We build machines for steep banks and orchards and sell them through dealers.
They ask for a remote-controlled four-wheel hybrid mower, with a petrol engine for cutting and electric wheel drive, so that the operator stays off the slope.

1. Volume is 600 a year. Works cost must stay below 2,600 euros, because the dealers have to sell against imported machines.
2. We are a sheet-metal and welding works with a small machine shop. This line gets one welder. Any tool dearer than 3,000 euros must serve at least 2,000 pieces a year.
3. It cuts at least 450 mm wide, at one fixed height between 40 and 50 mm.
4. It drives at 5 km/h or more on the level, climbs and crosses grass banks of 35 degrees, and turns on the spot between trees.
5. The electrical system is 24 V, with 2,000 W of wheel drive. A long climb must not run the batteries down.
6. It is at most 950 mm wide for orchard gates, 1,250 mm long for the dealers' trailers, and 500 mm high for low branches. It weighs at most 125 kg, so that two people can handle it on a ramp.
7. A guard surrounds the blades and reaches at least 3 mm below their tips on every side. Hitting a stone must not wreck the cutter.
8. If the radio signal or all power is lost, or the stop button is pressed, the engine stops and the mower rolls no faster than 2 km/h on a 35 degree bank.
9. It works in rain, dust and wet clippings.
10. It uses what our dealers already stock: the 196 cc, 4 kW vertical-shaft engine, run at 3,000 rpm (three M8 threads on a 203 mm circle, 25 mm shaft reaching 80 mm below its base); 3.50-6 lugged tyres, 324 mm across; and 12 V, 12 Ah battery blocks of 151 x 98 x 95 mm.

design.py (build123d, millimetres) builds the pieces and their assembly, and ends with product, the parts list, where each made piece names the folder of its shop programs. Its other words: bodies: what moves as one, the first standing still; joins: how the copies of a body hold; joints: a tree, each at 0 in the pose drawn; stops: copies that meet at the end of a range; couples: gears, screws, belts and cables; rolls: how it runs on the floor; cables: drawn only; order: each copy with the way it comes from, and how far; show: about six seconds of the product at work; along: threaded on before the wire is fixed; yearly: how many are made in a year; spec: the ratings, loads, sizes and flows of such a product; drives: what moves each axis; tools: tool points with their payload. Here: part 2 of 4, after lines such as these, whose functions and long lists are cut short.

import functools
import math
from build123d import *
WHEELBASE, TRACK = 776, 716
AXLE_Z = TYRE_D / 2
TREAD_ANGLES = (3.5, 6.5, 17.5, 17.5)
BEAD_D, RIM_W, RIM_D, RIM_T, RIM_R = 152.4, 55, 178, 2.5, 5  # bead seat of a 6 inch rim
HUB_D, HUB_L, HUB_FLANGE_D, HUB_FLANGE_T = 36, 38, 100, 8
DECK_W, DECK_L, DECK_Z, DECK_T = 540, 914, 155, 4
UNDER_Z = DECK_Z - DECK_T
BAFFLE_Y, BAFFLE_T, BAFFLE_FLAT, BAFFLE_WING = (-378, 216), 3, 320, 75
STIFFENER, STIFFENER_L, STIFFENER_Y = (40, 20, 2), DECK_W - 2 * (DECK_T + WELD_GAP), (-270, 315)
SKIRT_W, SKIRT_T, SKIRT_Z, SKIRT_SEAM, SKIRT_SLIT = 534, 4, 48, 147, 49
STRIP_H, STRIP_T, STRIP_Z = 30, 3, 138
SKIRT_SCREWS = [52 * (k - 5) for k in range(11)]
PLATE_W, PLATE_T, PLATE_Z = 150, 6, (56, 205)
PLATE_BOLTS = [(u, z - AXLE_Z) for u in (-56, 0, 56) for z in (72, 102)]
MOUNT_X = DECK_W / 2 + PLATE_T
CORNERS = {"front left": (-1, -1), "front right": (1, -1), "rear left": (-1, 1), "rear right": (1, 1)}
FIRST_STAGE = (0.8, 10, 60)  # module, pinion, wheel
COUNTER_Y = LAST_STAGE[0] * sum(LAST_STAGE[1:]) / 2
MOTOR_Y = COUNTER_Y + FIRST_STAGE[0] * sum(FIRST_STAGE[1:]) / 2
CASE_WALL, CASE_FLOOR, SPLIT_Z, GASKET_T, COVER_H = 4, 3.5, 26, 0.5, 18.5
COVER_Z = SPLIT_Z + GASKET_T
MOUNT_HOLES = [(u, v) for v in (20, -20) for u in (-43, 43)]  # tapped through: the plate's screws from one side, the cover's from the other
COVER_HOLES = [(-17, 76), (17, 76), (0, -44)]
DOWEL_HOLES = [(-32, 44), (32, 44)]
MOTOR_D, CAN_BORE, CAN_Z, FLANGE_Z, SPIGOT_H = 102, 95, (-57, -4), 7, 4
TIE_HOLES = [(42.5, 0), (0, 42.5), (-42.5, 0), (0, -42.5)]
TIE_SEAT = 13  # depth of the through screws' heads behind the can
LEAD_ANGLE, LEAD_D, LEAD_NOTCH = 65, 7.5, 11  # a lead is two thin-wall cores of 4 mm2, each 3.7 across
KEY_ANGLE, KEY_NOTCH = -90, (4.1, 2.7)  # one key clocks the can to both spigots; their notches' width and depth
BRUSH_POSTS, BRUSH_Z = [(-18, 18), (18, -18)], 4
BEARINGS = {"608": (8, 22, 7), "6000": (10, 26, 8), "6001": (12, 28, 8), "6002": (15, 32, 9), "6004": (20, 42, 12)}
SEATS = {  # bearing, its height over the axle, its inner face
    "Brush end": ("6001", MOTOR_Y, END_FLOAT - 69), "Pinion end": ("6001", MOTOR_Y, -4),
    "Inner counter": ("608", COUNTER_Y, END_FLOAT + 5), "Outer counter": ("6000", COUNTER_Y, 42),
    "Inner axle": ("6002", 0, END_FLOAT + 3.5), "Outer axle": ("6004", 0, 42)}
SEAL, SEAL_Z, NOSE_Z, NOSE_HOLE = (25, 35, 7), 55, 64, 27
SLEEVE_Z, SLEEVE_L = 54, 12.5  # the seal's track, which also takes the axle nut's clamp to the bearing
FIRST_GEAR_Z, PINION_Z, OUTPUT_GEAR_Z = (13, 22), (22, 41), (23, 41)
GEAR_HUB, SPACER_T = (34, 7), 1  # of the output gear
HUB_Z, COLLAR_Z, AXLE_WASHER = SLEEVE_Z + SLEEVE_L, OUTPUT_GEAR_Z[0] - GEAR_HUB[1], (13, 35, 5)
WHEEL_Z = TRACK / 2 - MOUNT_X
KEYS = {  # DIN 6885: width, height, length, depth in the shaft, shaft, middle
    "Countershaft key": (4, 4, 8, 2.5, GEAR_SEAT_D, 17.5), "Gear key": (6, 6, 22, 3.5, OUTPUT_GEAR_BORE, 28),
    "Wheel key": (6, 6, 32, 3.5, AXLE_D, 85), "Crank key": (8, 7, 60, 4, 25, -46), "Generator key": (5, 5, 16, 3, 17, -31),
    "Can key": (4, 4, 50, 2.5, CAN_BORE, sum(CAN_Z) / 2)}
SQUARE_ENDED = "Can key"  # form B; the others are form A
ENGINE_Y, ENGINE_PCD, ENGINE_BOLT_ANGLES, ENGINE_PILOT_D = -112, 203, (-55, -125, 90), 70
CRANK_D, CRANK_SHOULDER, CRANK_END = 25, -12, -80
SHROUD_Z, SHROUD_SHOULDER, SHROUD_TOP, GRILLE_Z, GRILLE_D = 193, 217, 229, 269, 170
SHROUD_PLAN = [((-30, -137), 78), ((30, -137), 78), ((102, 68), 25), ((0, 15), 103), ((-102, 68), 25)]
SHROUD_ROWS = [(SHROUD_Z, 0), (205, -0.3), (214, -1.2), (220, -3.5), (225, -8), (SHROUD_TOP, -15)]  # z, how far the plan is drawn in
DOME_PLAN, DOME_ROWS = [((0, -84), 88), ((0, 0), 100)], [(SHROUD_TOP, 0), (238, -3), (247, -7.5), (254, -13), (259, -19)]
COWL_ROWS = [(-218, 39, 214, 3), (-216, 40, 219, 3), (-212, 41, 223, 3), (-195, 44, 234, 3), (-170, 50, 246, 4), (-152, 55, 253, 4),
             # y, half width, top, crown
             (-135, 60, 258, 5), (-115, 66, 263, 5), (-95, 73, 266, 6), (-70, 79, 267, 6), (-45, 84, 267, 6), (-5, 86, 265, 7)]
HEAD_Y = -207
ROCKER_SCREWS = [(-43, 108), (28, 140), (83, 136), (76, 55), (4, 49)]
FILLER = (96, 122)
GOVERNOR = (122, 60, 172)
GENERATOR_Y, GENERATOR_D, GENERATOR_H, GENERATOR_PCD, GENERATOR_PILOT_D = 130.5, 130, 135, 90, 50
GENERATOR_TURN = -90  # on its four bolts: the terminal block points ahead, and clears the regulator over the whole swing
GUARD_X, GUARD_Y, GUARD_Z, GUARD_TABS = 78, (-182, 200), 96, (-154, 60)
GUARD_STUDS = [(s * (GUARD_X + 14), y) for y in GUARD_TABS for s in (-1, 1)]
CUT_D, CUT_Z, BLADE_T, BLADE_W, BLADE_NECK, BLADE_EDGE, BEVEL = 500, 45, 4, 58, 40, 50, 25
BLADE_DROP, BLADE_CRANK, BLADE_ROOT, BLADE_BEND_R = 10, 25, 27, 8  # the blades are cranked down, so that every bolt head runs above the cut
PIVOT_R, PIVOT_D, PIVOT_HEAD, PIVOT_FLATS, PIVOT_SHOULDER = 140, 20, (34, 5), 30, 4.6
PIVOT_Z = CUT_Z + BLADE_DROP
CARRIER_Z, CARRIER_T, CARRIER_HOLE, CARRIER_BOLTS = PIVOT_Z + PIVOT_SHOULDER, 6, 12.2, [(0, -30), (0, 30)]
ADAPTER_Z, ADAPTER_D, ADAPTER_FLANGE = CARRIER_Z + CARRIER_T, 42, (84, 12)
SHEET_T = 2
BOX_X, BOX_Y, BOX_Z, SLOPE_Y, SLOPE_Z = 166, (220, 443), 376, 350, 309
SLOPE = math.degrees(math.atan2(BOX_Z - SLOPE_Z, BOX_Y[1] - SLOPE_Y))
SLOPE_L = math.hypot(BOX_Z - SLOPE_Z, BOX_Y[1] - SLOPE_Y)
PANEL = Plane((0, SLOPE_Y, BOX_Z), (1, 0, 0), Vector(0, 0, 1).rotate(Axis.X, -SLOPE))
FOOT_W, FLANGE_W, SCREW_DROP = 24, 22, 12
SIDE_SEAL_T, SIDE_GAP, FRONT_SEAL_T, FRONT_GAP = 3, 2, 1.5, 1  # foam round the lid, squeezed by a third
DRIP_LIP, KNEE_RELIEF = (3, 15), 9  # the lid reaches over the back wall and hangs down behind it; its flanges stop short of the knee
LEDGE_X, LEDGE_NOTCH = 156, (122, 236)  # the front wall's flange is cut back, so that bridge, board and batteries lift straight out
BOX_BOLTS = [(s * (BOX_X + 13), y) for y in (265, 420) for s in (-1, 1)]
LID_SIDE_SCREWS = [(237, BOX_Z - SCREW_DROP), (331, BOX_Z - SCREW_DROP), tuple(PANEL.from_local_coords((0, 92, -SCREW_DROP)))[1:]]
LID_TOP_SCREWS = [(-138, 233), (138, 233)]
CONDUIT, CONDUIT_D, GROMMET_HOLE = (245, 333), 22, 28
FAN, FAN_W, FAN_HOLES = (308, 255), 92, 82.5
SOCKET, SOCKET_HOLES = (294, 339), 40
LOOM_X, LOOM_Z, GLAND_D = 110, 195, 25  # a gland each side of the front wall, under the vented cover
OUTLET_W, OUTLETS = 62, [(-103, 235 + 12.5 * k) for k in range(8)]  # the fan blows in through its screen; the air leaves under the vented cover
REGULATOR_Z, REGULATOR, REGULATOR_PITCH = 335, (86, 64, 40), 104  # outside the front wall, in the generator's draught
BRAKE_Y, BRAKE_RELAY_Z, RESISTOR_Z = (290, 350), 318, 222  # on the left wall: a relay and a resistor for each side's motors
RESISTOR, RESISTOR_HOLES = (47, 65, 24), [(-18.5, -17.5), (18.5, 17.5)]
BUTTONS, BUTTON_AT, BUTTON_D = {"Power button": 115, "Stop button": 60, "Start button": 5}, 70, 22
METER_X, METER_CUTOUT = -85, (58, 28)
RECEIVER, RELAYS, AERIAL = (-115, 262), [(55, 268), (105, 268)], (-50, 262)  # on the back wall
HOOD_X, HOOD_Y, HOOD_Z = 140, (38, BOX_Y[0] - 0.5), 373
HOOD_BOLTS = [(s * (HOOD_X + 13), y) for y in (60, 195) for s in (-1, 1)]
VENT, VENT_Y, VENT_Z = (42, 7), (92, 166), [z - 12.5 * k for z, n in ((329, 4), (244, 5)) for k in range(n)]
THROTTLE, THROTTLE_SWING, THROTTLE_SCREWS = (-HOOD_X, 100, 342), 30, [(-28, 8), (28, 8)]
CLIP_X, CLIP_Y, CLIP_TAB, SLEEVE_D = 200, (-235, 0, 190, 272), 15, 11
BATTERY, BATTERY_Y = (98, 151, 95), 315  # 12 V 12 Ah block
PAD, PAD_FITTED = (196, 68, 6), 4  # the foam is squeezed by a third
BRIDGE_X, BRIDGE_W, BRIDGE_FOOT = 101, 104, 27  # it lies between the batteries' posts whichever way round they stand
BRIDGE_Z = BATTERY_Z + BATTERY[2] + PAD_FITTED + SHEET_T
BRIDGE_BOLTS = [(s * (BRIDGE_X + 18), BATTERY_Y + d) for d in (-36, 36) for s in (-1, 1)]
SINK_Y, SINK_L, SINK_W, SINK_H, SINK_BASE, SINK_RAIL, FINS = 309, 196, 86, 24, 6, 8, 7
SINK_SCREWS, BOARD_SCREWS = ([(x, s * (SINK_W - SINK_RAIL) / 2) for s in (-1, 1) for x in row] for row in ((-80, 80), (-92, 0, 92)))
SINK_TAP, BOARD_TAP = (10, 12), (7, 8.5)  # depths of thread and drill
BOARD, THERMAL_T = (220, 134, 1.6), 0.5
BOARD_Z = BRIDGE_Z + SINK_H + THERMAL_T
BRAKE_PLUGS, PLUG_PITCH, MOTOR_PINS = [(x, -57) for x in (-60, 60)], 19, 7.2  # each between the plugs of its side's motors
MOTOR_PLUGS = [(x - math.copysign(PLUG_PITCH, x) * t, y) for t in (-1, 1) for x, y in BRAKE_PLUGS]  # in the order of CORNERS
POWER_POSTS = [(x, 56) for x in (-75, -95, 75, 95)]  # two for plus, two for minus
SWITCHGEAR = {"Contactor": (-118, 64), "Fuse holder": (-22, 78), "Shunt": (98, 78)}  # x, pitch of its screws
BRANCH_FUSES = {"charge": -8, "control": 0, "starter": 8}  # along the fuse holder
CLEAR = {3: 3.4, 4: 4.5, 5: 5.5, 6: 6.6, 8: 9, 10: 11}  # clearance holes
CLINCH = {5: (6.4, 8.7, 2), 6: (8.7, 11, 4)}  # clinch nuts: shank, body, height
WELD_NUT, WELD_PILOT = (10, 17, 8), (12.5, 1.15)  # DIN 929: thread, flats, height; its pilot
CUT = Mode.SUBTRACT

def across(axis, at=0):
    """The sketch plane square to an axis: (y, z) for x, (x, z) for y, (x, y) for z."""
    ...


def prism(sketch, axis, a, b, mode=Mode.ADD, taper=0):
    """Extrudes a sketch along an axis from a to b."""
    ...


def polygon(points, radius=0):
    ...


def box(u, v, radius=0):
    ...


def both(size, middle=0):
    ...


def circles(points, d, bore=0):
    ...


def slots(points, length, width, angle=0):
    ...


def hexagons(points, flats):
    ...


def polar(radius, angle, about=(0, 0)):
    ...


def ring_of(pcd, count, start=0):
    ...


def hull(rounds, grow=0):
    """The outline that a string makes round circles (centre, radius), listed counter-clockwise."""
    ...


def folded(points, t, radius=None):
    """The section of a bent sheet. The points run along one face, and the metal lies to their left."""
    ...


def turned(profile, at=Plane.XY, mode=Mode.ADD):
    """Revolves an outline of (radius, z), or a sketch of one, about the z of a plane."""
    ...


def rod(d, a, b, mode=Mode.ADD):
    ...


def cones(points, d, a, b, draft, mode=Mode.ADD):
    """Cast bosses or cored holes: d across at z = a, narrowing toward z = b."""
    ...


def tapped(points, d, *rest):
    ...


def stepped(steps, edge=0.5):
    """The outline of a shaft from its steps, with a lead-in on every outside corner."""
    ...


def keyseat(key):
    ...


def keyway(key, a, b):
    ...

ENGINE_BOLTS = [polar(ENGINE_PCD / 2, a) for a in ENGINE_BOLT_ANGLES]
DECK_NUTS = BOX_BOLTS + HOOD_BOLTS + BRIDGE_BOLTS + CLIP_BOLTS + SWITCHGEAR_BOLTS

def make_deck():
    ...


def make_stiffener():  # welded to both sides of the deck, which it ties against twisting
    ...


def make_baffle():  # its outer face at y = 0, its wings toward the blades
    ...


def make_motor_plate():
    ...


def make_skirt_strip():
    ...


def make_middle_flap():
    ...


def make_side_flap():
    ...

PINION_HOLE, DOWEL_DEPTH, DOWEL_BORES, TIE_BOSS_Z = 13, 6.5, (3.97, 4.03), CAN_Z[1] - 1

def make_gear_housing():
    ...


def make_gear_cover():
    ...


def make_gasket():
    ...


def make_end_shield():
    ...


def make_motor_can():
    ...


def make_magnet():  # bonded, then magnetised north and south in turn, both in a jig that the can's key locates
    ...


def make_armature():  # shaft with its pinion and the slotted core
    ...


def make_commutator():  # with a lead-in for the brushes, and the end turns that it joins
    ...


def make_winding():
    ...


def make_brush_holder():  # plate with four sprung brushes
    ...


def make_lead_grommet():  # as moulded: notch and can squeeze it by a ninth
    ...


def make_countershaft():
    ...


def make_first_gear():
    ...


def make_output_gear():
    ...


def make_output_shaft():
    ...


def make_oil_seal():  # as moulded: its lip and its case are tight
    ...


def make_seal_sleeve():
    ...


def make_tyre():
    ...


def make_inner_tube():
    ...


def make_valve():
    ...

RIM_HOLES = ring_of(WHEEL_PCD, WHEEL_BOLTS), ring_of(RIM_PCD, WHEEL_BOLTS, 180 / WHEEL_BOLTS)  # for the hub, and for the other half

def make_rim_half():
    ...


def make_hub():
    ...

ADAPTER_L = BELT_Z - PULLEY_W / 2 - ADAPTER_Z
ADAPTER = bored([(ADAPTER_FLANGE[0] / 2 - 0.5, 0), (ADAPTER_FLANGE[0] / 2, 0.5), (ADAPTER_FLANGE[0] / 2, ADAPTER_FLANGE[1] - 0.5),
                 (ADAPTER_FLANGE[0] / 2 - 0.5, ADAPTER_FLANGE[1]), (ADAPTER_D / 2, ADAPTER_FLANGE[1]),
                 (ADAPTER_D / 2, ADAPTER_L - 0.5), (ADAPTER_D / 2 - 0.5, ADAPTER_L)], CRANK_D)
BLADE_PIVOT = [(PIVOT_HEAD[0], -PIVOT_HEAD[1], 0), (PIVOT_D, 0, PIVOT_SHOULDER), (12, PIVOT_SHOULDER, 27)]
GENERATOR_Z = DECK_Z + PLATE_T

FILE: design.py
def make_belt_guard():
    x, (front, back), gap = GUARD_X, GUARD_Y, 2 * SHEET_T + 2
    top = UNDER_Z - 2 * SHEET_T
    with BuildPart() as guard:
        prism(folded([(-x, top), (-x, GUARD_Z), (x, GUARD_Z), (x, top)], SHEET_T), "y", front + gap, back - gap)
        prism(folded([(front, top), (front, GUARD_Z), (back, GUARD_Z), (back, top)], SHEET_T), "x", gap - x, x - gap)
        for y in GUARD_TABS:
            prism(folded([(x, top - 5), (x, UNDER_Z - SHEET_T), (x + FOOT_W, UNDER_Z - SHEET_T)], SHEET_T), "y", *both(40, y))
            prism(folded([(-x - FOOT_W, UNDER_Z - SHEET_T), (-x, UNDER_Z - SHEET_T), (-x, top - 5)], SHEET_T), "y", *both(40, y))
        prism(circles(GUARD_STUDS, CLEAR[6]), "z", top, UNDER_Z, CUT)
        prism(circles([(0, ENGINE_Y)], ADAPTER_D + 6), "z", GUARD_Z, top, CUT)
    return guard.part


def make_blade_adapter():
    with BuildPart() as adapter:
        turned(ADAPTER)
        prism(circles(CARRIER_BOLTS, 10), "z", 0, ADAPTER_FLANGE[1], CUT)
        keyway("Crank key", 0, ADAPTER_L)
    return adapter.part


def blade_carrier_blank():
    middle = ((0, 0), ADAPTER_FLANGE[0] / 2 + 4)
    with BuildPart() as carrier:
        prism(hull([((-PIVOT_R, 0), 24), middle, ((PIVOT_R, 0), 24), middle]), "z", 0, CARRIER_T)
        prism(circles([(0, 0), *CARRIER_BOLTS], 10.5), "z", 0, CARRIER_T, CUT)
    return carrier.part


def make_blade_carrier():
    with BuildPart() as carrier:
        add(blade_carrier_blank())
        prism(circles([(-PIVOT_R, 0), (PIVOT_R, 0)], CARRIER_HOLE), "z", 0, CARRIER_T, CUT)
    return carrier.part


BLADE_TIP = CUT_D / 2 - PIVOT_R
BLADE_LAND, BLADE_FLARE = 0.4, BLADE_TIP - BLADE_EDGE - 7


def blade_blank():
    """About its pivot; the tip follows the cutting circle."""
    neck, edge, start, end = BLADE_NECK / 2, BLADE_W / 2, BLADE_TIP - BLADE_EDGE, BLADE_TIP + 5
    foot = BLADE_ROOT + BLADE_DROP / math.tan(math.radians(BLADE_CRANK))
    with BuildSketch() as plan:
        Polygon((0, -neck), (BLADE_FLARE, -neck), (start, -edge), (end, -edge), (end, edge), (start, edge), (BLADE_FLARE, neck), (0, neck))
        Circle(neck)
        add(circles([(-PIVOT_R, 0)], CUT_D), mode=Mode.INTERSECT)
        Circle(PIVOT_D / 2 + 0.3, mode=CUT)
    with BuildPart() as blade:
        prism(folded([(-edge, 0), (BLADE_ROOT, 0), (foot, -BLADE_DROP), (end, -BLADE_DROP)], BLADE_T, BLADE_BEND_R), "y", *both(2 * BLADE_W))
        prism(plan.sketch, "z", -2 * BLADE_DROP, BLADE_DROP, Mode.INTERSECT)
    return blade.part


def make_blade():
    edge, run = BLADE_W / 2, (BLADE_T - BLADE_LAND) / math.tan(math.radians(BEVEL))
    land, top = BLADE_LAND - BLADE_DROP, BLADE_T - BLADE_DROP
    with BuildPart() as blade:
        add(blade_blank())
        for s in (-1, 1):  # both edges cut, so that a blade can change sides
            prism(polygon([(s * edge, land), (s * edge, top), (s * (edge - run), top)]), "x", BLADE_FLARE, BLADE_TIP, CUT)
    return blade.part


def make_blade_pivot():
    with BuildPart() as pivot:
        turned(stepped(BLADE_PIVOT))
        prism(box(both(PIVOT_FLATS), both(2 * PIVOT_HEAD[0])), "z", -PIVOT_HEAD[1], 30, Mode.INTERSECT)
    return pivot.part


# ================================================================ Engine, bought complete
@functools.cache
def make_crankcase():
    head = [(-42, 53), (-34, 43), (-10, 42), (-3, 37), (22, 37), (27, 32), (55, 32), (70, 45), (76, 140), (70, 154), (-36, 151), (-42, 142)]
    with BuildPart() as case:
        turned([(0, CRANK_SHOULDER + 2), (ENGINE_PILOT_D / 2, CRANK_SHOULDER + 2), (ENGINE_PILOT_D / 2, 0), (96, 0), (96, 10), (84, 18), (90, 42),
                (96, 42), (96, 52), (90, 52), (88, 140), (74, 160), (0, 160)])
        for x, y in ENGINE_BOLTS:
            turned([(0, 0), (10, 0), (9, 27), (2, 35), (0, 35)], Plane((x, y, 0)))
        for x, width in ((21, 10), (-7, 3), (-32, 3)):  # ribs under the cylinder
            prism(box(both(width, x), (-114, -70)), "z", 0 if width > 3 else 7, 50)
        prism(box((-30, 66), (48, 142), 22), "y", -70, HEAD_Y + 30)
        for k in range(10):  # cooling fins
            prism(box((-46, 72), (40, 152), 12), "y", -92 - 8.5 * k, -94.5 - 8.5 * k)
        prism(polygon(head, 3), "y", HEAD_Y + 34, HEAD_Y)
        prism(box((-14, 20), (116, 160), 12), "y", HEAD_Y + 18, HEAD_Y, CUT)  # well of the spark plug
        prism(circles([(-23, 135)], 17), "y", HEAD_Y, HEAD_Y - 2)
        prism(hexagons([(-23, 135)], 12), "y", HEAD_Y, HEAD_Y - 8)
        prism(slots([(-178, 81)], 58, 26, 90), "x", -40, -64)  # exhaust port
        prism(circles([(0, 0)], 30.1), "z", CRANK_SHOULDER, 160, CUT)
        prism(circles([(0, 0)], 150), "z", 30, 130, CUT)
        prism(circles(ENGINE_BOLTS, 8), "z", 0, 22, CUT)
    return case.part


def make_crankshaft():  # with its webs, flywheel and fan
    with BuildPart() as crank:
        turned(stepped([(CRANK_D - 0.03, CRANK_END, CRANK_SHOULDER), (30, CRANK_SHOULDER, 30.5), (50, 30.5, 52), (110, 52, 70)]))
        rod(30, (28, 0, 70), (28, 0, 96))
        turned(stepped([(110, 96, 114), (50, 114, 129.5), (30, 129.5, 166), (160, 166, 200), (56, 200, 240)]))
        with BuildSketch(mode=Mode.PRIVATE) as vanes:
            with PolarLocations(64, 16):
                Rectangle(30, 2.5, rotation=25)
        prism(vanes.sketch, "z", 200, 222)
        prism(circles([(0, 0)], 10), "z", CRANK_END, CRANK_END + 30, CUT)
        keyseat("Crank key")
    return crank.part


def rounded_outline(corners):
    """A closed outline of corners (u, v, radius)."""
    with BuildSketch() as sketch:
        with BuildLine():
            FilletPolyline(*[c[:2] for c in corners], radius=[c[2] for c in corners], close=True)
        make_face()
    return sketch.sketch


def make_rocker_cover():
    flange = [(-52, 118, 9), (-20, 111, 30), (13, 113, 16), (23, 149, 9), (94, 146, 9), (76, 106, 40), (76, 76, 30), (90, 46, 9), (36, 39, 30),
              (-2, 42, 10), (-47, 82, 25)]
    dome = [(-51, 104, 10), (16, 104, 22), (33, 143, 12), (74, 141, 12), (71, 49, 13), (22, 47, 25), (-30, 76, 30)]
    with BuildPart() as cover:
        prism(rounded_outline(flange), "y", HEAD_Y, HEAD_Y - 3)
        prism(rounded_outline(dome), "y", HEAD_Y - 3, HEAD_Y - 25, taper=4)
        fillet(cover.edges().group_by(Axis.Y)[0], 7)
        prism(circles(ROCKER_SCREWS, 11), "y", HEAD_Y - 2, HEAD_Y - 4)
        prism(hexagons(ROCKER_SCREWS, 8), "y", HEAD_Y - 2, HEAD_Y - 8)
    return cover.part


def make_plug_sleeve():
    with BuildPart() as sleeve:
        turned([(0, 0), (7, 0), (7, 6), (9.5, 8), (9.5, 50), (0, 50)], Plane((7, -197, 126), z_dir=(-22, -22, 38)))
        prism(box((-42, 76), (32, 154)), "y", HEAD_Y + 40, HEAD_Y + 18, CUT)
        add(make_crankcase(), mode=CUT)
    return sleeve.part


def make_plug_boot():
    top = Vector(7, -197, 126) + Vector(-22, -22, 38).normalized() * 50
    with BuildPart() as boot:
        turned([(0, 0), (11, 0), (11, 12), (7, 17), (0, 17)], Plane(top, z_dir=(-22, -22, 38)))
        rod(17, top + Vector(-5, 0, 9), (-42, -205, 171))
    return boot.part


def make_fan_housing():
    plan = [((0, 0), 101), ((-22, -150), 42), ((42, -150), 42)]
    with BuildPart() as housing:
        prism(hull(plan), "z", 160, SHROUD_Z)
        prism(hull(plan, -3), "z", 162, SHROUD_Z, CUT)
        prism(circles([(0, 0)], 60), "z", 160, 162, CUT)
    return housing.part


COWL_RING = [(0, SHROUD_TOP + 4), (GRILLE_D / 2 + 4, SHROUD_TOP + 4), (GRILLE_D / 2 + 4, GRILLE_Z - 10), (GRILLE_D / 2, GRILLE_Z - 3),
             (GRILLE_D / 2 - 5, GRILLE_Z), (0, GRILLE_Z)]


@functools.cache
def cowl_body():
    """The black top, from the grille down to the nose."""
    with BuildPart() as cowl:
        for y, half, top, crown in COWL_ROWS:
            with BuildSketch(across("y", y)):
                with BuildLine():
                    roof = ThreePointArc((5 - half, top - crown), (0, top), (half - 5, top - crown))
                    right = TangentArc(roof @ 1, (half + 1, top - crown - 7), tangent=roof % 1)
                    left = TangentArc(roof @ 0, (-half - 1, top - crown - 7), tangent=-(roof % 0))
                    Polyline(right @ 1, (half + 1, SHROUD_Z - 1), (-half - 1, SHROUD_Z - 1), left @ 1)
                make_face()
        loft(ruled=True)
        turned(COWL_RING)
    return cowl.part


def fan_room():
    with BuildPart() as room:
        turned([(0, SHROUD_Z - 2), (97, SHROUD_Z - 2), (97, 222), (82, 240), (78, GRILLE_Z - 4), (0, GRILLE_Z - 4)])
        prism(box(both(70), (-185, -60), 8), "z", SHROUD_Z - 2, SHROUD_SHOULDER)
    return room.part


def make_cowl():
    panel = [(18, -108), (56, -88), (50, -130), (34, -186), (14, -192)]
    with BuildPart() as cowl:
        add(cowl_body())
        prism(box(both(300), both(500)), "z", SHROUD_Z - 2, SHROUD_Z, CUT)
        add(fan_room(), mode=CUT)
        with BuildPart(mode=CUT):  # two sunk panels
            for s in (-1, 1):
                prism(polygon([(s * x, y) for x, y in panel], 5), "z", 220, GRILLE_Z)
            add(Pos(Z=-2) * cowl_body(), mode=CUT)
        louvres = [(s * (33 - 2.6 * k), -133 - 14.5 * k) for s in (-1, 1) for k in range(4)]
        prism(slots(louvres[:4], 22, 4.5, -18), "z", 205, GRILLE_Z, CUT)
        prism(slots(louvres[4:], 22, 4.5, 18), "z", 205, GRILLE_Z, CUT)
        prism(circles([(-38, -113), (38, -113)], 10), "z", 254, GRILLE_Z, CUT)
        prism(box(both(68), (SHROUD_Z + 3, 211), 2), "y", -219, -216.5, CUT)
        mesh = [(6 * i, 6 * j) for i in range(-13, 14) for j in range(-13, 14) if (i + j) % 2 and 41 < 6 * math.hypot(i, j) < GRILLE_D / 2 - 10]
        diamond = polygon(ring_of(9, 4))
        prism(Sketch([(Pos(*at) * diamond).face() for at in mesh]), "z", GRILLE_Z - 6, GRILLE_Z, CUT)
        cones([(0, 0)], 72, GRILLE_Z, GRILLE_Z + 1.5, 45)
    return cowl.part


@functools.cache
def make_shroud():
    with BuildPart() as shroud:
        for plan, levels in ((SHROUD_PLAN, SHROUD_ROWS), (DOME_PLAN, DOME_ROWS)):
            loft([(Pos(Z=z) * hull(plan, grow)).face() for z, grow in levels])
        edge = [(half + 1, y) for y, half, _, _ in COWL_ROWS]
        prism(polygon(edge + [(-x, y) for x, y in edge[::-1]]), "z", SHROUD_Z, GRILLE_Z, CUT)
        turned(COWL_RING, mode=CUT)
        add(fan_room(), mode=CUT)
    return shroud.part


def make_muffler():
    with BuildPart() as muffler:
        prism(box((-190, -72), (34, 128), 20), "x", -152, -72)
        prism(box((-196, -67), (28, 134), 24), "x", -72, -70)
        prism(slots([(-178, 81)], 58, 26, 90), "x", -70, -64)
        turned([(0, 0), (17, 0), (17, 14), (10, 30), (8, 30), (8, 10), (0, 10)], Plane((-152, -110, 72), z_dir=(-1, 0, 0)))
    return muffler.part


def make_muffler_guard():
    with BuildPart() as guard:
        prism(box((-201, -55), (23, 139), 9), "x", -162, -81)
        fillet(guard.edges().group_by(Axis.X)[0], 7)
        prism(box((-202, -54), (22, 140), 10), "x", -144, -141)  # rolled seam
        prism(box((-199.5, -56.5), (24.5, 137.5), 8), "x", -152, -81, CUT)
        prism(slots([(x, 38 + 10.3 * k) for x in (-123.5, -98.5) for k in range(10)], 20.5, 5.4), "y", -203, -195, CUT)
        prism(circles([(-110, 72)], 36), "x", -163, -150, CUT)
        prism(box((-100, -70), (-186, -140), 6), "z", 130, 141, CUT)  # room for the choke's thermostat
    return guard.part


def make_air_cleaner():
    with BuildPart() as cleaner:
        prism(polygon([(152, 56), (180, 56), (189.5, 66), (189.5, 162), (180, 180), (156, 180), (152, 166)], 4), "y", -193, -57)
        prism(polygon([(-191.5, 66), (-180, 57), (-70, 57), (-58.5, 66), (-58.5, 162), (-80, 179), (-168, 179), (-191.5, 162)], 9), "x", 150, 191,
              Mode.INTERSECT)
        prism(box((130, 190), (-192, -58), 14), "z", 50, 190, Mode.INTERSECT)
        prism(polygon([(87, 112), (98, 103), (152, 103), (152, 158), (87, 158)], 4), "y", -189, -96)
        prism(box((138, 153), (-180, -70), 3), "z", 60, 164)
        for y in (-165, -95):  # latches
            prism(box((144, 157), both(16, y), 2), "z", 160, 171)
    return cleaner.part


def make_carburettor():
    with BuildPart() as carb:
        rod(34, (72, -150, 78), (138, -150, 78))
        prism(box((78, 80), (-178, -122)), "z", 34, 102)  # heat shield
        for x in ((82, 89), (126, 136)):
            prism(slots([(-150, 80)], 58, 24), "x", *x)
        rod(6, (82, -174, 87), (134, -174, 87))
        turned([(0, 27), (5, 27), (5, 34), (17, 36), (19, 40), (19, 56), (24, 56), (24, 61), (19, 63), (18, 84), (6, 92), (6, 101), (0, 101)],
               Plane((110, -150, 0)))
        rod(9, (110, -160, 40), (108, -180, 33))
        rod(11, (122, -155, 69), (124, -177, 69))
        add(make_crankcase(), mode=CUT)
    return carb.part


def make_fuel_tank():
    with BuildPart() as tank:
        prism(box((-95, 122), (102, 147), 14), "z", 70, SHROUD_Z)
        prism(circles([FILLER], 36), "z", SHROUD_Z, 228)
        prism(box((-60, 60), (80, 104)), "z", 100, 140)
        add(make_crankcase(), mode=CUT)
    return tank.part


def make_fuel_cap():
    with BuildPart() as cap:
        turned([(0, 0), (19, 0), (24, 6), (24, 24), (21, 27), (0, 28)])
        prism(circles(ring_of(54, 10), 10), "z", 6, 28, CUT)
    return cap.part


def make_starter():
    with BuildPart() as starter:
        turned(stepped([(56, 62, 135), (40, 135, 160)], 3), Plane((-100, 60, 0)))
        prism(box((-100, -60), (30, 60)), "z", 135, 150)
        add(make_crankcase(), mode=CUT)
    return starter.part


def make_recoil_grip():
    with BuildPart() as grip:
        rod(16, (0, 84, 246), (0, 126, 238))
        prism(slots([(0, 238)], 76, 16), "y", 122, 138)
        add([make_shroud(), cowl_body()], mode=CUT)
    return grip.part


def make_governor():
    x, y, z = GOVERNOR
    with BuildPart() as plate:
        prism(box((101, x + 8), (-95, y + 8), 3), "z", 164, 166)
        prism(box((x - 4, x + 4), (-90, -10), 2), "z", 174, 176)
        for at in (-86, -14):
            turned(stepped([(7, 166, 176), (12, 176, 181)]), Plane((x, at, 0)))
        prism(circles([(x, z)], 17, 5), "y", y, y + 8)  # clamp of the throttle wire
    return plate.part


def make_choke_rod():  # from the thermostat on the muffler to the carburettor
    with BuildPart() as choke:
        turned(stepped([(16, 128, 143), (4, 143, 154)]), Plane((-76, -165, 0)))
        rod(2, (-76, -165, 152), (-58, -184, 157))
        rod(2, (-59, -184, 157), (87, -184, 153.5))
        add([make_crankcase(), make_muffler(), make_air_cleaner()], mode=CUT)
    return choke.part


def make_hang_tag():
    with BuildPart() as tag:
        prism(polygon([(-147, 122), (-103, 122), (-103, SHROUD_Z), (-124, SHROUD_Z), (-124, 205), (-141, 205)]), "y", -10, -9.5)
    return tag.part


# ================================================================ Throttle lever, bought: about its pivot, on the wall at x = 0
LEVER_X, LEVER_W = -14, 8


def make_throttle_housing():
    with BuildPart() as housing:
        with BuildSketch(mode=Mode.PRIVATE) as outline:
            Circle(42)
            add(box(both(100), (-16, 50)), mode=Mode.INTERSECT)
        prism(outline.sketch, "x", -38, 0)
        fillet(housing.edges().group_by(Axis.X)[0], 4)
        rod(26, (-38, 0, 18), (-50, 0, 18))  # friction knob
        with BuildSketch(mode=Mode.PRIVATE) as gate:
            for s in (-1, 1):
                add(Rot(Z=s * THROTTLE_SWING) * box(both(LEVER_W), (0, 60)))
            Polygon((0, 0), polar(60, 90 - THROTTLE_SWING), polar(60, 90 + THROTTLE_SWING))
            Circle(14.5)
        prism(gate.sketch, "x", *both(3, LEVER_X), CUT)
        rod(8, (-2, 0, 0), (-30, 0, 0))
        prism(circles(THROTTLE_SCREWS, 5), "x", -12, 0, CUT)
    return housing.part


def make_throttle_lever():
    with BuildPart() as lever:
        prism(circles([(0, 0)], 28, 8.1), "x", *both(3, LEVER_X))
        prism(box(both(LEVER_W), (10, 56)), "x", *both(3, LEVER_X))
    return lever.part


def make_throttle_grip():
    with BuildPart() as grip:
        prism(polygon([(LEVER_X - 6, 56), (LEVER_X + 6, 56), (LEVER_X + 10, 84), (LEVER_X - 10, 84)]), "y", -5.5, 5.5)
        turned(stepped([(14, -27, 27)], 2), Plane((LEVER_X, 0, 87), z_dir=(1, 0, 0)))
    return grip.part


# ================================================================ Control box and vented cover
def feet(x, z, span, rise):
    """A foot folded outward from each of two walls whose outsides lie at -x and x."""
    prism(folded([(x + FOOT_W, z + SHEET_T), (x, z + SHEET_T), (x, z + rise)], SHEET_T), "y", *span)
    prism(folded([(-x, z + rise), (-x, z + SHEET_T), (-x - FOOT_W, z + SHEET_T)], SHEET_T), "y", *span)


FAN_SCREWS = [(FAN[0] + a, FAN[1] + b) for a in both(FAN_HOLES) for b in both(FAN_HOLES)]
SOCKET_SCREWS = [(y, SOCKET[1]) for y in both(SOCKET_HOLES, SOCKET[0])]
RECEIVER_SCREWS = [(x, RECEIVER[1]) for x in both(40, RECEIVER[0])]
REGULATOR_BOLTS = [(x, REGULATOR_Z) for x in both(REGULATOR_PITCH)]
BRAKE_RELAYS = [(y, BRAKE_RELAY_Z) for y in BRAKE_Y]
RESISTOR_SCREWS = [(y + a, RESISTOR_Z + b) for y in BRAKE_Y for a, b in RESISTOR_HOLES]
LID_X, LID_Y, LEDGE_Z = BOX_X - SHEET_T - SIDE_GAP, BOX_Y[0] + 2 * SHEET_T, BOX_Z - SHEET_T - FRONT_GAP


def ledge_notch(a, b):
    prism(box(both(2 * LEDGE_NOTCH[0]), (LEDGE_NOTCH[1], BOX_Y[0] + 2 * FLANGE_W), 3), "z", a, b, CUT)


def make_box_body():  # the reliefs at its upper corners are welded shut before coating; the gaps over the deck drain it
    x, (front, back), t = BOX_X, BOX_Y, SHEET_T
    low, high, edge = DECK_Z + 2 * t, LEDGE_Z - 2 * t, front + 2 * t
    with BuildPart() as body:
        prism(folded([(front + FLANGE_W, LEDGE_Z), (front, LEDGE_Z), (front, high - 10)], t), "x", *both(2 * LEDGE_X))
        ledge_notch(high, BOX_Z)
        prism(folded([(-x, edge + 20), (-x, front), (x, front), (x, edge + 20)], t), "z", low + 2, high - 2)
        prism(box(both(2 * x - 4 * t - 4), (DECK_Z + 0.5, high)), "y", front, front + t)
        wall = polygon([(edge, low), (back, low), (back, SLOPE_Z), (SLOPE_Y, BOX_Z), (edge, BOX_Z)])
        for s in (-1, 1):
            prism(wall, "x", s * x, s * (x - t))
        feet(x, DECK_Z, (edge + 2, back), 10)
        prism(circles(BOX_BOLTS, CLEAR[6]), "z", DECK_Z, low, CUT)
        prism(circles(LID_TOP_SCREWS, CLINCH[5][0]), "z", high, BOX_Z, CUT)
        prism(circles(LID_SIDE_SCREWS, CLEAR[5]), "x", -x, x, CUT)
        prism(circles([CONDUIT], GROMMET_HOLE), "x", -x, x, CUT)
        for holes in (circles([(u, LOOM_Z) for u in both(2 * LOOM_X)], GLAND_D + 0.4), circles(REGULATOR_BOLTS, CLINCH[6][0]),
                      slots(OUTLETS, OUTLET_W, VENT[1])):
            prism(holes, "y", front, front + t, CUT)
        for points, d in (([FAN], FAN_W - 4), (FAN_SCREWS, CLEAR[4]), (SOCKET_SCREWS, CLEAR[3])):
            prism(circles(points, d), "x", 0, x, CUT)
        prism(box(both(28, SOCKET[0]), both(16, SOCKET[1]), 2), "x", 0, x, CUT)
        for points, d in ((BRAKE_RELAYS, CLEAR[5]), (RESISTOR_SCREWS, CLEAR[4])):
            prism(circles(points, d), "x", -x, 0, CUT)
    return body.part


def make_box_back():
    x, back, t, top = BOX_X - SHEET_T, BOX_Y[1], SHEET_T, SLOPE_Z - 4
    with BuildPart() as wall:
        prism(folded([(x, back - FLANGE_W), (x, back), (-x, back), (-x, back - FLANGE_W)], t), "z", DECK_Z + 5, SLOPE_Z - FLANGE_W)
        prism(box(both(2 * x - 4 * t - 4), (DECK_Z + 0.5, top)), "y", back - t, back)
        prism(box(both(2 * x - 1), (SLOPE_Z - FLANGE_W + t, top)), "y", back - t, back)
        for points, d in ((RECEIVER_SCREWS, CLEAR[3]), (RELAYS, CLEAR[5]), ([AERIAL], 6.8)):
            prism(circles(points, d), "y", back - t, back, CUT)
    return wall.part


LID_FLANGES = (LID_Y + 2, SLOPE_L - 3)  # from this y to so far down the slope


def make_box_lid():
    x, t, (over, drop) = LID_X, SHEET_T, DRIP_LIP
    eave = (BOX_Y[1] + over, SLOPE_Z - over * math.tan(math.radians(SLOPE)))
    channel = folded([(x, -FLANGE_W), (x, 0), (-x, 0), (-x, -FLANGE_W)], t)
    with BuildPart() as slope:
        prism(channel, "y", KNEE_RELIEF, LID_FLANGES[1])
    with BuildPart() as lid:
        prism(folded([(eave[0], eave[1] - drop), eave, (SLOPE_Y, BOX_Z), (LID_Y, BOX_Z)], t), "x", *both(2 * x - 4 * t))
        prism(Pos(Y=BOX_Z) * channel, "y", LID_FLANGES[0], SLOPE_Y - KNEE_RELIEF)
        add(PANEL.location * slope.part)
        with BuildSketch(PANEL):
            add(circles([(at, BUTTON_AT) for at in BUTTONS.values()], BUTTON_D + 0.3))
            add(box(both(METER_CUTOUT[0], METER_X), both(METER_CUTOUT[1], BUTTON_AT), 1))
        extrude(amount=t + 1, both=True, mode=CUT)
        prism(circles(LID_SIDE_SCREWS, CLINCH[5][0]), "x", -x, x, CUT)
        prism(circles(LID_TOP_SCREWS, CLEAR[5]), "z", BOX_Z - t, BOX_Z, CUT)
    return lid.part


def lid_band(depths, start, end):
    """A band in (y, z) between two depths under the lid's top, from y = start over the knee to so far down the slope."""
    upper, lower = ([(start, BOX_Z - d), (SLOPE_Y - d * math.tan(math.radians(SLOPE / 2)), BOX_Z - d),
                     tuple(PANEL.from_local_coords((0, end, -d)))[1:]] for d in depths)
    return polygon(lower + upper[::-1])


def make_side_seal():
    with BuildPart() as seal:
        prism(lid_band((2 * SHEET_T, FLANGE_W), *LID_FLANGES), "z", 0, SIDE_SEAL_T)
        prism(circles(LID_SIDE_SCREWS, CLEAR[5]), "z", 0, SIDE_SEAL_T, CUT)
    return seal.part


def make_front_seal():
    with BuildPart() as seal:
        prism(box(both(2 * LEDGE_X), (LID_Y, BOX_Y[0] + FLANGE_W), 1), "z", 0, FRONT_SEAL_T)
        ledge_notch(0, FRONT_SEAL_T)
        prism(circles(LID_TOP_SCREWS, CLEAR[5]), "z", 0, FRONT_SEAL_T, CUT)
    return seal.part


def make_seam_sealer():  # fills the relief at the lid's knee
    with BuildPart() as bead:
        prism(lid_band((0, 2 * SHEET_T), SLOPE_Y - KNEE_RELIEF, KNEE_RELIEF), "z", 0, 2 * SHEET_T)
    return bead.part


def make_vented_cover():
    x, top = HOOD_X, HOOD_Z
    foot = DECK_Z + SHEET_T
    with BuildPart() as cover:
        prism(folded([(x + FOOT_W, foot), (x, foot), (x, top), (-x, top), (-x, foot), (-x - FOOT_W, foot)], SHEET_T), "y", *HOOD_Y)
        with BuildSketch(mode=Mode.PRIVATE) as vents:
            with Locations(*[(y, z) for y in VENT_Y for z in VENT_Z]):
                RectangleRounded(*VENT, 2)
        prism(vents.sketch, "x", -x, x, CUT)
        prism(circles(HOOD_BOLTS, CLEAR[6]), "z", DECK_Z, foot, CUT)
        prism(circles([(THROTTLE[1] + y, THROTTLE[2] + z) for y, z in THROTTLE_SCREWS], CLEAR[5]), "x", -x, 0, CUT)
    return cover.part


def make_battery_tray():
    front, back = both(BATTERY[1] + 2 * SHEET_T + 5, BATTERY_Y)
    with BuildPart() as tray:
        prism(folded([(front, DECK_Z + 28), (front, DECK_Z), (back, DECK_Z), (back, DECK_Z + 28)], SHEET_T), "x", *both(2 * (BRIDGE_X + BRIDGE_FOOT)))
        prism(circles(BRIDGE_BOLTS, CLEAR[6]), "z", DECK_Z, DECK_Z + SHEET_T, CUT)
    return tray.part


def make_battery_bridge():
    x, toe, foot = BRIDGE_X, BRIDGE_X + BRIDGE_FOOT, DECK_Z + 2 * SHEET_T
    with BuildPart() as bridge:
        prism(folded([(toe, foot), (x, foot), (x, BRIDGE_Z), (-x, BRIDGE_Z), (-x, foot), (-toe, foot)], SHEET_T), "y", *both(BRIDGE_W, BATTERY_Y))
        prism(circles(BRIDGE_BOLTS, CLEAR[6]), "z", DECK_Z, foot, CUT)
        prism(circles([(u, SINK_Y + v) for u, v in SINK_SCREWS], CLEAR[4]), "z", BRIDGE_Z - SHEET_T, BRIDGE_Z, CUT)
    return bridge.part


def make_battery_pad():
    with BuildPart() as pad:
        prism(box(both(PAD[0]), both(PAD[1]), 3), "z", 0, PAD[2])
    return pad.part


def sink_profile():
    """Fins down, between two rails that take the screws."""
    fin, step, under, rail = 2.5, 9, SINK_H - SINK_BASE, SINK_W / 2 - SINK_RAIL
    half = [(SINK_W / 2, SINK_H), (SINK_W / 2, 0), (rail, 0), (rail, under)]
    fins = [(step * k + a * fin / 2, z) for k in range(FINS // 2, -(FINS // 2) - 1, -1) for a, z in ((1, under), (1, 1), (-1, 1), (-1, under))]
    return half + fins + [(-y, z) for y, z in half[::-1]]

def make_heat_sink():
    with BuildPart() as sink:
        prism(polygon(sink_profile()), "x", *both(SINK_L))
        tapped(SINK_SCREWS, 4, 0, 1, *SINK_TAP)
        tapped(BOARD_SCREWS, 3, SINK_H, -1, *BOARD_TAP)
    return sink.part


def make_thermal_pad():
    with BuildPart() as pad:
        prism(box(both(SINK_L), both(SINK_W)), "z", 0, THERMAL_T)
        prism(circles(BOARD_SCREWS, 4), "z", 0, THERMAL_T, CUT)
    return pad.part


def make_controller():  # the bare board
    with BuildPart() as board:
        prism(box(both(BOARD[0]), both(BOARD[1])), "z", 0, BOARD[2])
        prism(circles(BOARD_SCREWS, 3.2), "z", 0, BOARD[2], CUT)
        prism(circles([(pin, y) for x, y in MOTOR_PLUGS + BRAKE_PLUGS for pin in both(MOTOR_PINS, x)], 4.5), "z", 0, BOARD[2], CUT)
        prism(circles([(x + 4.435 * i, y + 4.435 * j) for x, y in POWER_POSTS for i in (-1, 0, 1) for j in (-1, 0, 1)], 1.85), "z", 0, BOARD[2], CUT)
    return board.part


# ================================================================ Bought electrics, each about the face that it is mounted on
def make_battery():
    with BuildPart() as battery:
        prism(box(both(BATTERY[0]), both(BATTERY[1]), 3), "z", 0, BATTERY[2])
        for x in (-30, 30):
            prism(box(both(12, x), (56, 68), 2), "z", BATTERY[2], BATTERY[2] + 5)
    return battery.part


def footed(pitch, width):
    prism(box(both(pitch + 16), both(width), 4), "z", 0, 4)
    prism(circles([(x, 0) for x in both(pitch)], CLEAR[6]), "z", 0, 4, CUT)


def make_contactor():
    with BuildPart() as contactor:
        footed(SWITCHGEAR["Contactor"][1], 26)
        turned(stepped([(40, 0, 52)], 2))
        prism(circles([(-11, 0), (11, 0)], 8), "z", 52, 64)
    return contactor.part


def make_fuse_holder():
    with BuildPart() as holder:
        footed(SWITCHGEAR["Fuse holder"][1], 26)
        prism(box(both(60), both(26), 3), "z", 4, 24)
        prism(circles([(-20, 0), (20, 0)], 8), "z", 24, 36)
        for x in BRANCH_FUSES.values():  # a blade fuse and its outlet
            prism(box(both(5, x), (-6.5, 12.5), 1), "z", 24, 36)
            prism(box(both(6.3, x), (-11, -9)), "z", 24, 30)
    return holder.part


def make_shunt():
    with BuildPart() as shunt:
        footed(SWITCHGEAR["Shunt"][1], 26)
        prism(box(both(20), both(14)), "z", 10, 12)
        for x in (-18, 18):
            prism(box(both(20, x), both(20), 1), "z", 4, 18)
            prism(circles([(x, 0)], 8), "z", 18, 30)
    return shunt.part


def make_regulator():
    length, width, height = REGULATOR
    with BuildPart() as regulator:
        footed(REGULATOR_PITCH, width)
        prism(box(both(length), both(width), 3), "z", 4, height)
        for k in range(-4, 4):  # between its fins; the terminals are at the right end
            prism(box(both(6, 8.5 * k - 1), both(width)), "z", 14, height, CUT)
    return regulator.part


def make_brake_resistor():  # wire-wound, in a finned aluminium housing
    width, length, height = RESISTOR
    with BuildPart() as resistor:
        prism(box(both(width), both(length), 2), "z", 0, 3.5)
        prism(box(both(26), (0, height)), "y", *both(length))
        prism(circles([(0, height / 2)], 5), "y", *both(length + 22))
        prism(circles(RESISTOR_HOLES, CLEAR[4]), "z", 0, 3.5, CUT)
    return resistor.part


def make_receiver():  # its transmitter stays with the operator
    with BuildPart() as receiver:
        prism(box(both(50), both(30), 3), "z", 0, 15)
        prism(circles([(x, 0) for x in both(40)], 3), "z", 0, 9, CUT)
    return receiver.part


def make_relay():
    with BuildPart() as relay:
        prism(box(both(30), (-40, -10), 2), "z", 0, 28)
        prism(box(both(16), (-12, 8), 2), "z", 0, 2)
        prism(circles([(0, 0)], CLEAR[5]), "z", 0, 2, CUT)
    return relay.part


def make_aerial():  # on an SMA bulkhead
    with BuildPart() as aerial:
        turned(stepped([(6.35, -10, 0), (11, 0, 20)]))
        turned(stepped([(9, 0, 22), (7, 22, 70)], 1), Plane((0, 0, 14), z_dir=(0, 1, 0)))
    return aerial.part


def make_fan():
    with BuildPart() as fan:
        prism(box(both(FAN_W), both(FAN_W), 5), "z", 0, 25)
        prism(circles([(0, 0)], FAN_W - 4, 34), "z", 0, 25, CUT)
        with BuildSketch(mode=Mode.PRIVATE) as vanes:
            with PolarLocations(30, 7):
                Rectangle(31, 2, rotation=15)
        prism(vanes.sketch, "z", 3, 22)
        prism(circles([(a, b) for a in both(FAN_HOLES) for b in both(FAN_HOLES)], CLEAR[4]), "z", 0, 25, CUT)
    return fan.part


def make_fan_guard():
    with BuildPart() as guard:
        prism(box(both(FAN_W + 2), both(FAN_W + 2), 5), "z", 0, 4)
        prism(slots([(x, 6 * k) for x in (-18.5, 18.5) for k in range(-6, 7)], 34, 3.5), "z", 0, 4, CUT)
        prism(circles([(a, b) for a in both(FAN_HOLES) for b in both(FAN_HOLES)], CLEAR[4]), "z", 0, 4, CUT)
    return guard.part


def make_charging_socket():
    with BuildPart() as socket:
        prism(box(both(SOCKET_HOLES + 12), both(26), 5), "z", 0, 4)
        prism(box(both(30), both(20), 3), "z", 4, 9)
        prism(box(both(27.5), both(15.5), 2), "z", -16, 0)
        prism(circles([(x, 0) for x in both(SOCKET_HOLES)], CLEAR[3]), "z", 0, 4, CUT)
    return socket.part


def make_grommet():
    r = GROMMET_HOLE / 2
    with BuildPart() as grommet:
        turned([(CONDUIT_D / 2, -SHEET_T - 2), (r + 1, -SHEET_T - 2), (r + 1, -SHEET_T), (r, -SHEET_T), (r, 0), (r + 2, 0), (r + 2, 2), (CONDUIT_D / 2, 2.5)])
    return grommet.part


def make_gland():
    with BuildPart() as gland:
        turned([(0, -9), (GLAND_D / 2, -9), (GLAND_D / 2, 20), (14, 20), (11, 27), (0, 27)])
        for heights in ((0, 4), (8, 20)):
            prism(hexagons([(0, 0)], 29), "z", *heights)
        prism(circles([(0, 0)], 17.2), "z", -9, 27, CUT)
    return gland.part


def panel_button(head, height):  # 22 mm panel switch
    with BuildPart() as button:
        turned(stepped([(18, -40, -14), (BUTTON_D, -14, 0), (28, 0, 6), (16, 6, height - 8 if height > 14 else 7),
                        (head, height - 8 if height > 14 else 7, height)], 0.4))
    return button.part


def make_meter():
    w, h = METER_CUTOUT
    with BuildPart() as meter:
        prism(box(both(w + 4), both(h + 5), 2), "z", 0, 2.5)
        prism(box(both(40), both(14, 3), 1), "z", 2, 2.5, CUT)
        prism(box(both(w - 0.3), both(h - 0.3), 1), "z", -14, 0)
        prism(polygon([(-w / 2 - 0.4, -SHEET_T), (w / 2 + 0.4, -SHEET_T), (w / 2 - 1, -9), (1 - w / 2, -9)]), "y", -4, 4)
    return meter.part


def make_motor_plug():  # mated XT60 pair, keyed by its two cut corners
    with BuildPart() as plug:
        prism(polygon([(-8, -4), (5.5, -4), (8, -1.5), (8, 1.5), (5.5, 4), (-8, 4)]), "z", 0, 24)
    return plug.part


def make_power_post():  # screw terminal with its cable lug
    with BuildPart() as post:
        prism(box(both(10), both(10), 1), "z", 0, 8)
        prism(hexagons([(0, 0)], 8), "z", 8, 12)
    return post.part


def signal_plug(ways):  # mated JST XH pair
    with BuildPart() as plug:
        prism(box(both(2.5 * ways + 2.4), both(5.8)), "z", 0, 10)
        prism(box(both(2), (2.9, 3.6)), "z", 3, 10)
    return plug.part


def make_cable_clip():
    r, d = SLEEVE_D / 2, 1
    with BuildPart() as clip:
        prism(circles([(0, r + d)], SLEEVE_D + 2 * d, SLEEVE_D), "y", -7, 7)
        prism(box((0, CLIP_TAB + 7), (0, 2 * d)), "y", -7, 7)
        prism(circles([(0, r + d)], SLEEVE_D), "y", -7, 7, CUT)
        prism(circles([(CLIP_TAB, 0)], CLEAR[6]), "z", 0, 2 * d, CUT)
    return clip.part


# ================================================================ Standard parts
HEADS = {  # across, high
    "ISO4762": {4: (7, 4), 5: (8.5, 5), 6: (10, 6)}, "ISO7380": {6: (10.5, 3.3)}, "ISO10642": {6: (13.44, 3.72)},
    "ISO7045": {3: (5.6, 2.4), 4: (8, 3.1), 5: (9.5, 3.7)}, "ISO4017": {8: (13, 5.3), 10: (16, 6.4)}}
NUTS = {  # flats, hexagon, over the insert
    3: (5.5, 2.4, 4), 4: (7, 3.2, 5), 5: (8, 4.7, 6.2), 6: (10, 5.2, 7), 8: (13, 6.8, 9.2), 12: (18, 10.8, 14.4)}
FLANGE_HEADS = {6: (10, 6.6, 14.2, 1.1), 8: (13, 8.1, 18, 1.2), 10: (15, 9.2, 22.3, 1.5)}  # DIN 6921: flats, high, flange, its edge


def screw(standard, d, length):
    r, (head, high) = d / 2, HEADS[standard][d]
    shank, w = [(0, -length), (r - 0.4, -length), (r, 0.4 - length)], head / 2
    with BuildPart() as part:
        if standard == "ISO4017":
            turned(shank + [(r, 0), (0, 0)])
            prism(hexagons([(0, 0)], head), "z", 0, high)
        else:
            crown = {"ISO4762": [(r, 0), (w, 0), (w, high - 0.4), (w - 0.4, high)], "ISO10642": [(r, -high), (w, 0)]}.get(
                standard, [(r, 0), (w, 0), (w, 0.15 * high), (0.9 * w, 0.42 * high), (0.72 * w, 0.74 * high), (0.48 * w, high)])
            top = crown[-1][1]
            turned(shank + crown + [(0, top)])
            prism(hexagons([(0, 0)], round(0.62 * d, 1)), "z", top - 0.6 * high, top, CUT)
    return part.part


def flange_bolt(d, length):
    r, (flats, high, flange, edge) = d / 2, FLANGE_HEADS[d]
    with BuildPart() as part:
        turned([(0, -length), (r - 0.4, -length), (r, 0.4 - length), (r, 0), (flange / 2, 0), (flange / 2, edge), (flats / 2 - 0.5, 2 * edge), (0, 2 * edge)])
        prism(hexagons([(0, 0)], flats), "z", edge / 2, high)
    return part.part


def nut(d, flats, high, over=0):
    with BuildPart() as part:
        prism(hexagons([(0, 0)], flats), "z", 0, high)
        if over:
            cones([(0, 0)], 0.94 * flats, high, over, 18)
        prism(circles([(0, 0)], d), "z", 0, high + over, CUT)
    return part.part


def washer(bore, d, t):
    with BuildPart() as part:
        prism(circles([(0, 0)], d, bore), "z", 0, t)
    return part.part


def bearing_rings(size):
    bore, d, width = BEARINGS[size]
    race = bore + 0.32 * (d - bore)
    return washer(bore, race, width), washer(race + 0.6, d, width)


def clinch_nut(d):
    shank, body, high = CLINCH[d]
    with BuildPart() as part:
        turned([(d / 2, -0.9), (shank / 2, -0.9), (shank / 2, 0), (body / 2, 0), (body / 2, high), (d / 2, high)])
    return part.part


def make_weld_nut():
    with BuildPart() as part:
        add(nut(*WELD_NUT))
        prism(circles([(0, 0)], WELD_PILOT[0], WELD_NUT[0]), "z", -WELD_PILOT[1], 0)
    return part.part


def make_stud():
    with BuildPart() as part:
        turned([(0, 0), (3, 0), (3, 15.4), (2.4, 16), (0, 16)])
    return part.part


def make_dowel():
    with BuildPart() as dowel:
        turned(stepped([(4, 0, 12)], 0.4))
    return dowel.part


def key(name):
    """In the coordinates of its shaft."""
    width, height, length, depth, shaft, middle = KEYS[name]
    with BuildPart() as part:
        outline = box(both(width), both(length, middle)) if name == SQUARE_ENDED else slots([(0, middle)], length, width, 90)
        prism(outline, "x", shaft / 2 - depth, shaft / 2 - depth + height)
    return part.part


# ================================================================ Places
def place(at, z, x=None):
    return Plane(at, x_dir=x, z_dir=z).location


def rows(frames, points, z=0, flip=False):
    """A place at each point of each frame; flipped ones point their screws along +z."""
    return [frame * Pos(x, y, z) * Rot(X=180 * flip) for frame in frames for x, y in points]


HERE, ENGINE, GENERATOR = Location(), Pos(0, ENGINE_Y, DECK_Z), Pos(0, GENERATOR_Y, GENERATOR_Z)
GENERATOR_CASE = GENERATOR * Rot(Z=GENERATOR_TURN)
DRIVES = [place((s * MOUNT_X, t * WHEELBASE / 2, AXLE_Z), (s, 0, 0), (0, s, 0)) for s, t in CORNERS.values()]
AXLES = [drive * Rot(Z=90) for drive in DRIVES]
COUNTERS = [drive * Pos(Y=COUNTER_Y) * Rot(Z=90) for drive in DRIVES]
MOTORS = [drive * Pos(Y=MOTOR_Y) for drive in DRIVES]
CANS = [motor * Rot(Z=KEY_ANGLE) for motor in MOTORS]
SHIELDS = [motor * Pos(Z=CAN_Z[0]) for motor in MOTORS]
WHEELS = [axle * Pos(Z=WHEEL_Z) for axle in AXLES]
TYRES = [place((s * TRACK / 2, t * WHEELBASE / 2, AXLE_Z), (1, 0, 0), (0, -1, 0)) * Rot(Z=-angle) for (s, t), angle in zip(CORNERS.values(), TREAD_ANGLES)]
ENDS = [place((0, t * DECK_L / 2, STRIP_Z), (0, t, 0), (-t, 0, 0)) for t in (-1, 1)]
CUTTER = Pos(0, ENGINE_Y, 0)
BLADES = [CUTTER * Rot(Z=angle) * Pos(PIVOT_R, 0, PIVOT_Z) for angle in (0, 180)]
SINK, BOARD_TOP = Pos(0, SINK_Y, BRIDGE_Z), Pos(0, SINK_Y, BOARD_Z + BOARD[2])
side_plane = lambda x: place((x, 0, 0), (1, 0, 0), (0, 1, 0))
RIGHT_WALL, LEFT_WALL, FRONT_WALL = side_plane(BOX_X), side_plane(SHEET_T - BOX_X), place((0, BOX_Y[0], 0), (0, -1, 0), (1, 0, 0))
inside_back = lambda x, z: place((x, BOX_Y[1] - SHEET_T, z), (0, -1, 0), (1, 0, 0))
outside_back = lambda x, z: place((x, BOX_Y[1], z), (0, 1, 0), (-1, 0, 0))
on_panel = lambda x, z=0: PANEL.location * Pos(x, BUTTON_AT, z)
GROMMETS = [place((s * BOX_X, *CONDUIT), (s, 0, 0)) for s in (-1, 1)]
GLANDS = [place((x, BOX_Y[0], LOOM_Z), (0, -1, 0), (1, 0, 0)) for x in both(2 * LOOM_X)]


def seats_of(size):
    return [(k, name) for k in range(len(DRIVES)) for name, seat in SEATS.items() if seat[0] == size]


def bearings(size, ring):
    piece = bearing_rings(size)[ring]
    return [DRIVES[k] * Pos(0, *SEATS[name][1:]) * piece for k, name in seats_of(size)]


def at(places, piece):
    return [each * piece for each in places]


if __name__ == "__main__":
    nut_3, nut_4, nut_5, nut_6, nut_8, nut_12 = (nut(d, *sizes) for d, sizes in NUTS.items())
    washer_10, washer_12, deck_bolt = washer(10.5, 20, 2), washer(13, 24, 2.5), flange_bolt(6, 12)
    assembly = Compound(children=[
        HERE * make_deck(),  # Deck-1
        *at(rows([HERE], DECK_NUTS, UNDER_Z, True), clinch_nut(6)),  # Deck nut
        *at(rows([HERE], GUARD_STUDS, DECK_Z, True), make_stud()),  # Guard stud
        *at([Pos(0, y, UNDER_Z - STIFFENER[1] / 2) for y in STIFFENER_Y], make_stiffener()),  # Stiffener
        *at([Pos(0, y, 0) * Rot(Z=180 * (y > 0)) for y in BAFFLE_Y], make_baffle()),  # Baffle
        *at(ENDS, make_middle_flap()),  # Middle flap
        *at(rows(ENDS, [(s * SKIRT_SCREWS[-2], 0) for s in (-1, 1)]), make_side_flap()),  # Side flap
        *at(rows(ENDS, [(0, 0)], SKIRT_T), make_skirt_strip()),  # Skirt strip
        *at(rows(ENDS, [(x, 0) for x in SKIRT_SCREWS], SKIRT_T + STRIP_T), screw("ISO7380", 6, 16)),  # Skirt screw
        *at(rows(ENDS, [(x, 0) for x in SKIRT_SCREWS], -DECK_T, True), clinch_nut(6)),  # Skirt nut

        *at(DRIVES, make_motor_plate()),  # Motor plate
        *at(rows(DRIVES, PLATE_BOLTS), screw("ISO4017", 8, 20)),  # Plate bolt
        *at(rows(DRIVES, PLATE_BOLTS, -PLATE_T - DECK_T, True), nut_8),  # Plate nut
        *at(rows(DRIVES, MOUNT_HOLES[:2], -PLATE_T, True), screw("ISO4762", 6, 20)),  # Upper mount screw
        *at(rows(DRIVES, MOUNT_HOLES[2:], 0.08 - PLATE_T, True), screw("ISO10642", 6, 20)),  # Lower mount screw
        *at(DRIVES, make_gear_housing()),  # Gear housing
        *at(rows(DRIVES, [(0, 0)], SPLIT_Z), make_gasket()),  # Gasket
        *at(rows(DRIVES, [(0, 0)], COVER_Z), make_gear_cover()),  # Gear cover
        *at(rows(DRIVES, COVER_HOLES, COVER_Z + COVER_H), screw("ISO4762", 5, 30)),  # Cover screw
        *at(rows(DRIVES, MOUNT_HOLES, COVER_Z + COVER_H), screw("ISO4762", 6, 30)),  # Case screw
        *at(rows(DRIVES, DOWEL_HOLES, SPLIT_Z - DOWEL_DEPTH), make_dowel()),  # Dowel
        *at(rows(DRIVES, [(0, 0)], SEAL_Z), make_oil_seal()),  # Oil seal
        *at(rows(AXLES, [(0, 0)], SLEEVE_Z), make_seal_sleeve()),  # Seal sleeve
        *at(rows(CANS, [(0, 0)], CAN_Z[0]), make_motor_can()),  # Motor can
        *at(CANS, key("Can key")),  # Can key
        *at([motor * Rot(Z=45 + 90 * k) for motor in MOTORS for k in range(4)], make_magnet()),  # Magnet
        *at(SHIELDS, make_end_shield()),  # End shield
        *at(rows(SHIELDS, TIE_HOLES, -TIE_SEAT, True), screw("ISO4762", 4, 70)),  # Motor screw
        *at(rows(SHIELDS, [(0, 0)], -BRUSH_Z), make_brush_holder()),  # Brush holder
        *at(rows(SHIELDS, BRUSH_POSTS, 2 - BRUSH_Z), screw("ISO7045", 3, 6)),  # Brush screw
        *at([shield * Rot(Z=LEAD_ANGLE) for shield in SHIELDS], make_lead_grommet()),  # Lead grommet
        *at([motor * Rot(Z=90 + 180 / FIRST_STAGE[1]) for motor in MOTORS], make_armature()),  # Armature
        *at(MOTORS, make_commutator()),  # Commutator
        *at(MOTORS, make_winding()),  # Coil winding
        *at(COUNTERS, make_countershaft()),  # Countershaft
        *at(COUNTERS, key("Countershaft key")),  # Countershaft key
        *at(rows(COUNTERS, [(0, 0)], FIRST_GEAR_Z[0]), make_first_gear()),  # First gear
        *at(AXLES, make_output_shaft()),  # Output shaft
        *at(AXLES, key("Gear key")),  # Gear key
        *at(rows(AXLES, [(0, 0)], OUTPUT_GEAR_Z[1], True), make_output_gear()),  # Output gear
        *at(rows(AXLES, [(0, 0)], OUTPUT_GEAR_Z[1]), washer(20.1, 26, SPACER_T)),  # Gear spacer
        *bearings("608", 0),  # Bearing 608 inner
        *bearings("608", 1),  # Bearing 608 outer
        *bearings("6000", 0),  # Bearing 6000 inner
        *bearings("6000", 1),  # Bearing 6000 outer
        *bearings("6001", 0),  # Bearing 6001 inner
        *bearings("6001", 1),  # Bearing 6001 outer
        *bearings("6002", 0),  # Bearing 6002 inner
        *bearings("6002", 1),  # Bearing 6002 outer
        *bearings("6004", 0),  # Bearing 6004 inner
        *bearings("6004", 1),  # Bearing 6004 outer

        *at(AXLES, key("Wheel key")),  # Wheel key
        *at(rows(AXLES, [(0, 0)], HUB_Z), make_hub()),  # Hub
        *at([wheel * Rot(X=turn) for wheel in WHEELS for turn in (180, 0)], make_rim_half()),  # Rim half
        *at(TYRES, make_tyre()),  # Tyre
        *at(TYRES, make_inner_tube()),  # Inner tube
        *at(WHEELS, make_valve()),  # Valve
        *at(rows(WHEELS, RIM_HOLES[1], RIM_T), screw("ISO4017", 8, 16)),  # Rim bolt
        *at(rows(WHEELS, RIM_HOLES[1], -RIM_T, True), nut_8),  # Rim nut
        *at(rows(WHEELS, RIM_HOLES[0], RIM_T), flange_bolt(8, 16)),  # Wheel bolt
        *at(rows(AXLES, [(0, 0)], HUB_Z + HUB_L), washer(*AXLE_WASHER)),  # Axle washer
        *at(rows(AXLES, [(0, 0)], HUB_Z + HUB_L + AXLE_WASHER[2]), nut_12),  # Axle nut

        ENGINE * make_crankcase(),  # Crankcase-1
        ENGINE * make_crankshaft(),  # Crankshaft-1
        ENGINE * make_rocker_cover(),  # Rocker cover-1
        ENGINE * make_plug_sleeve(),  # Spark plug-1
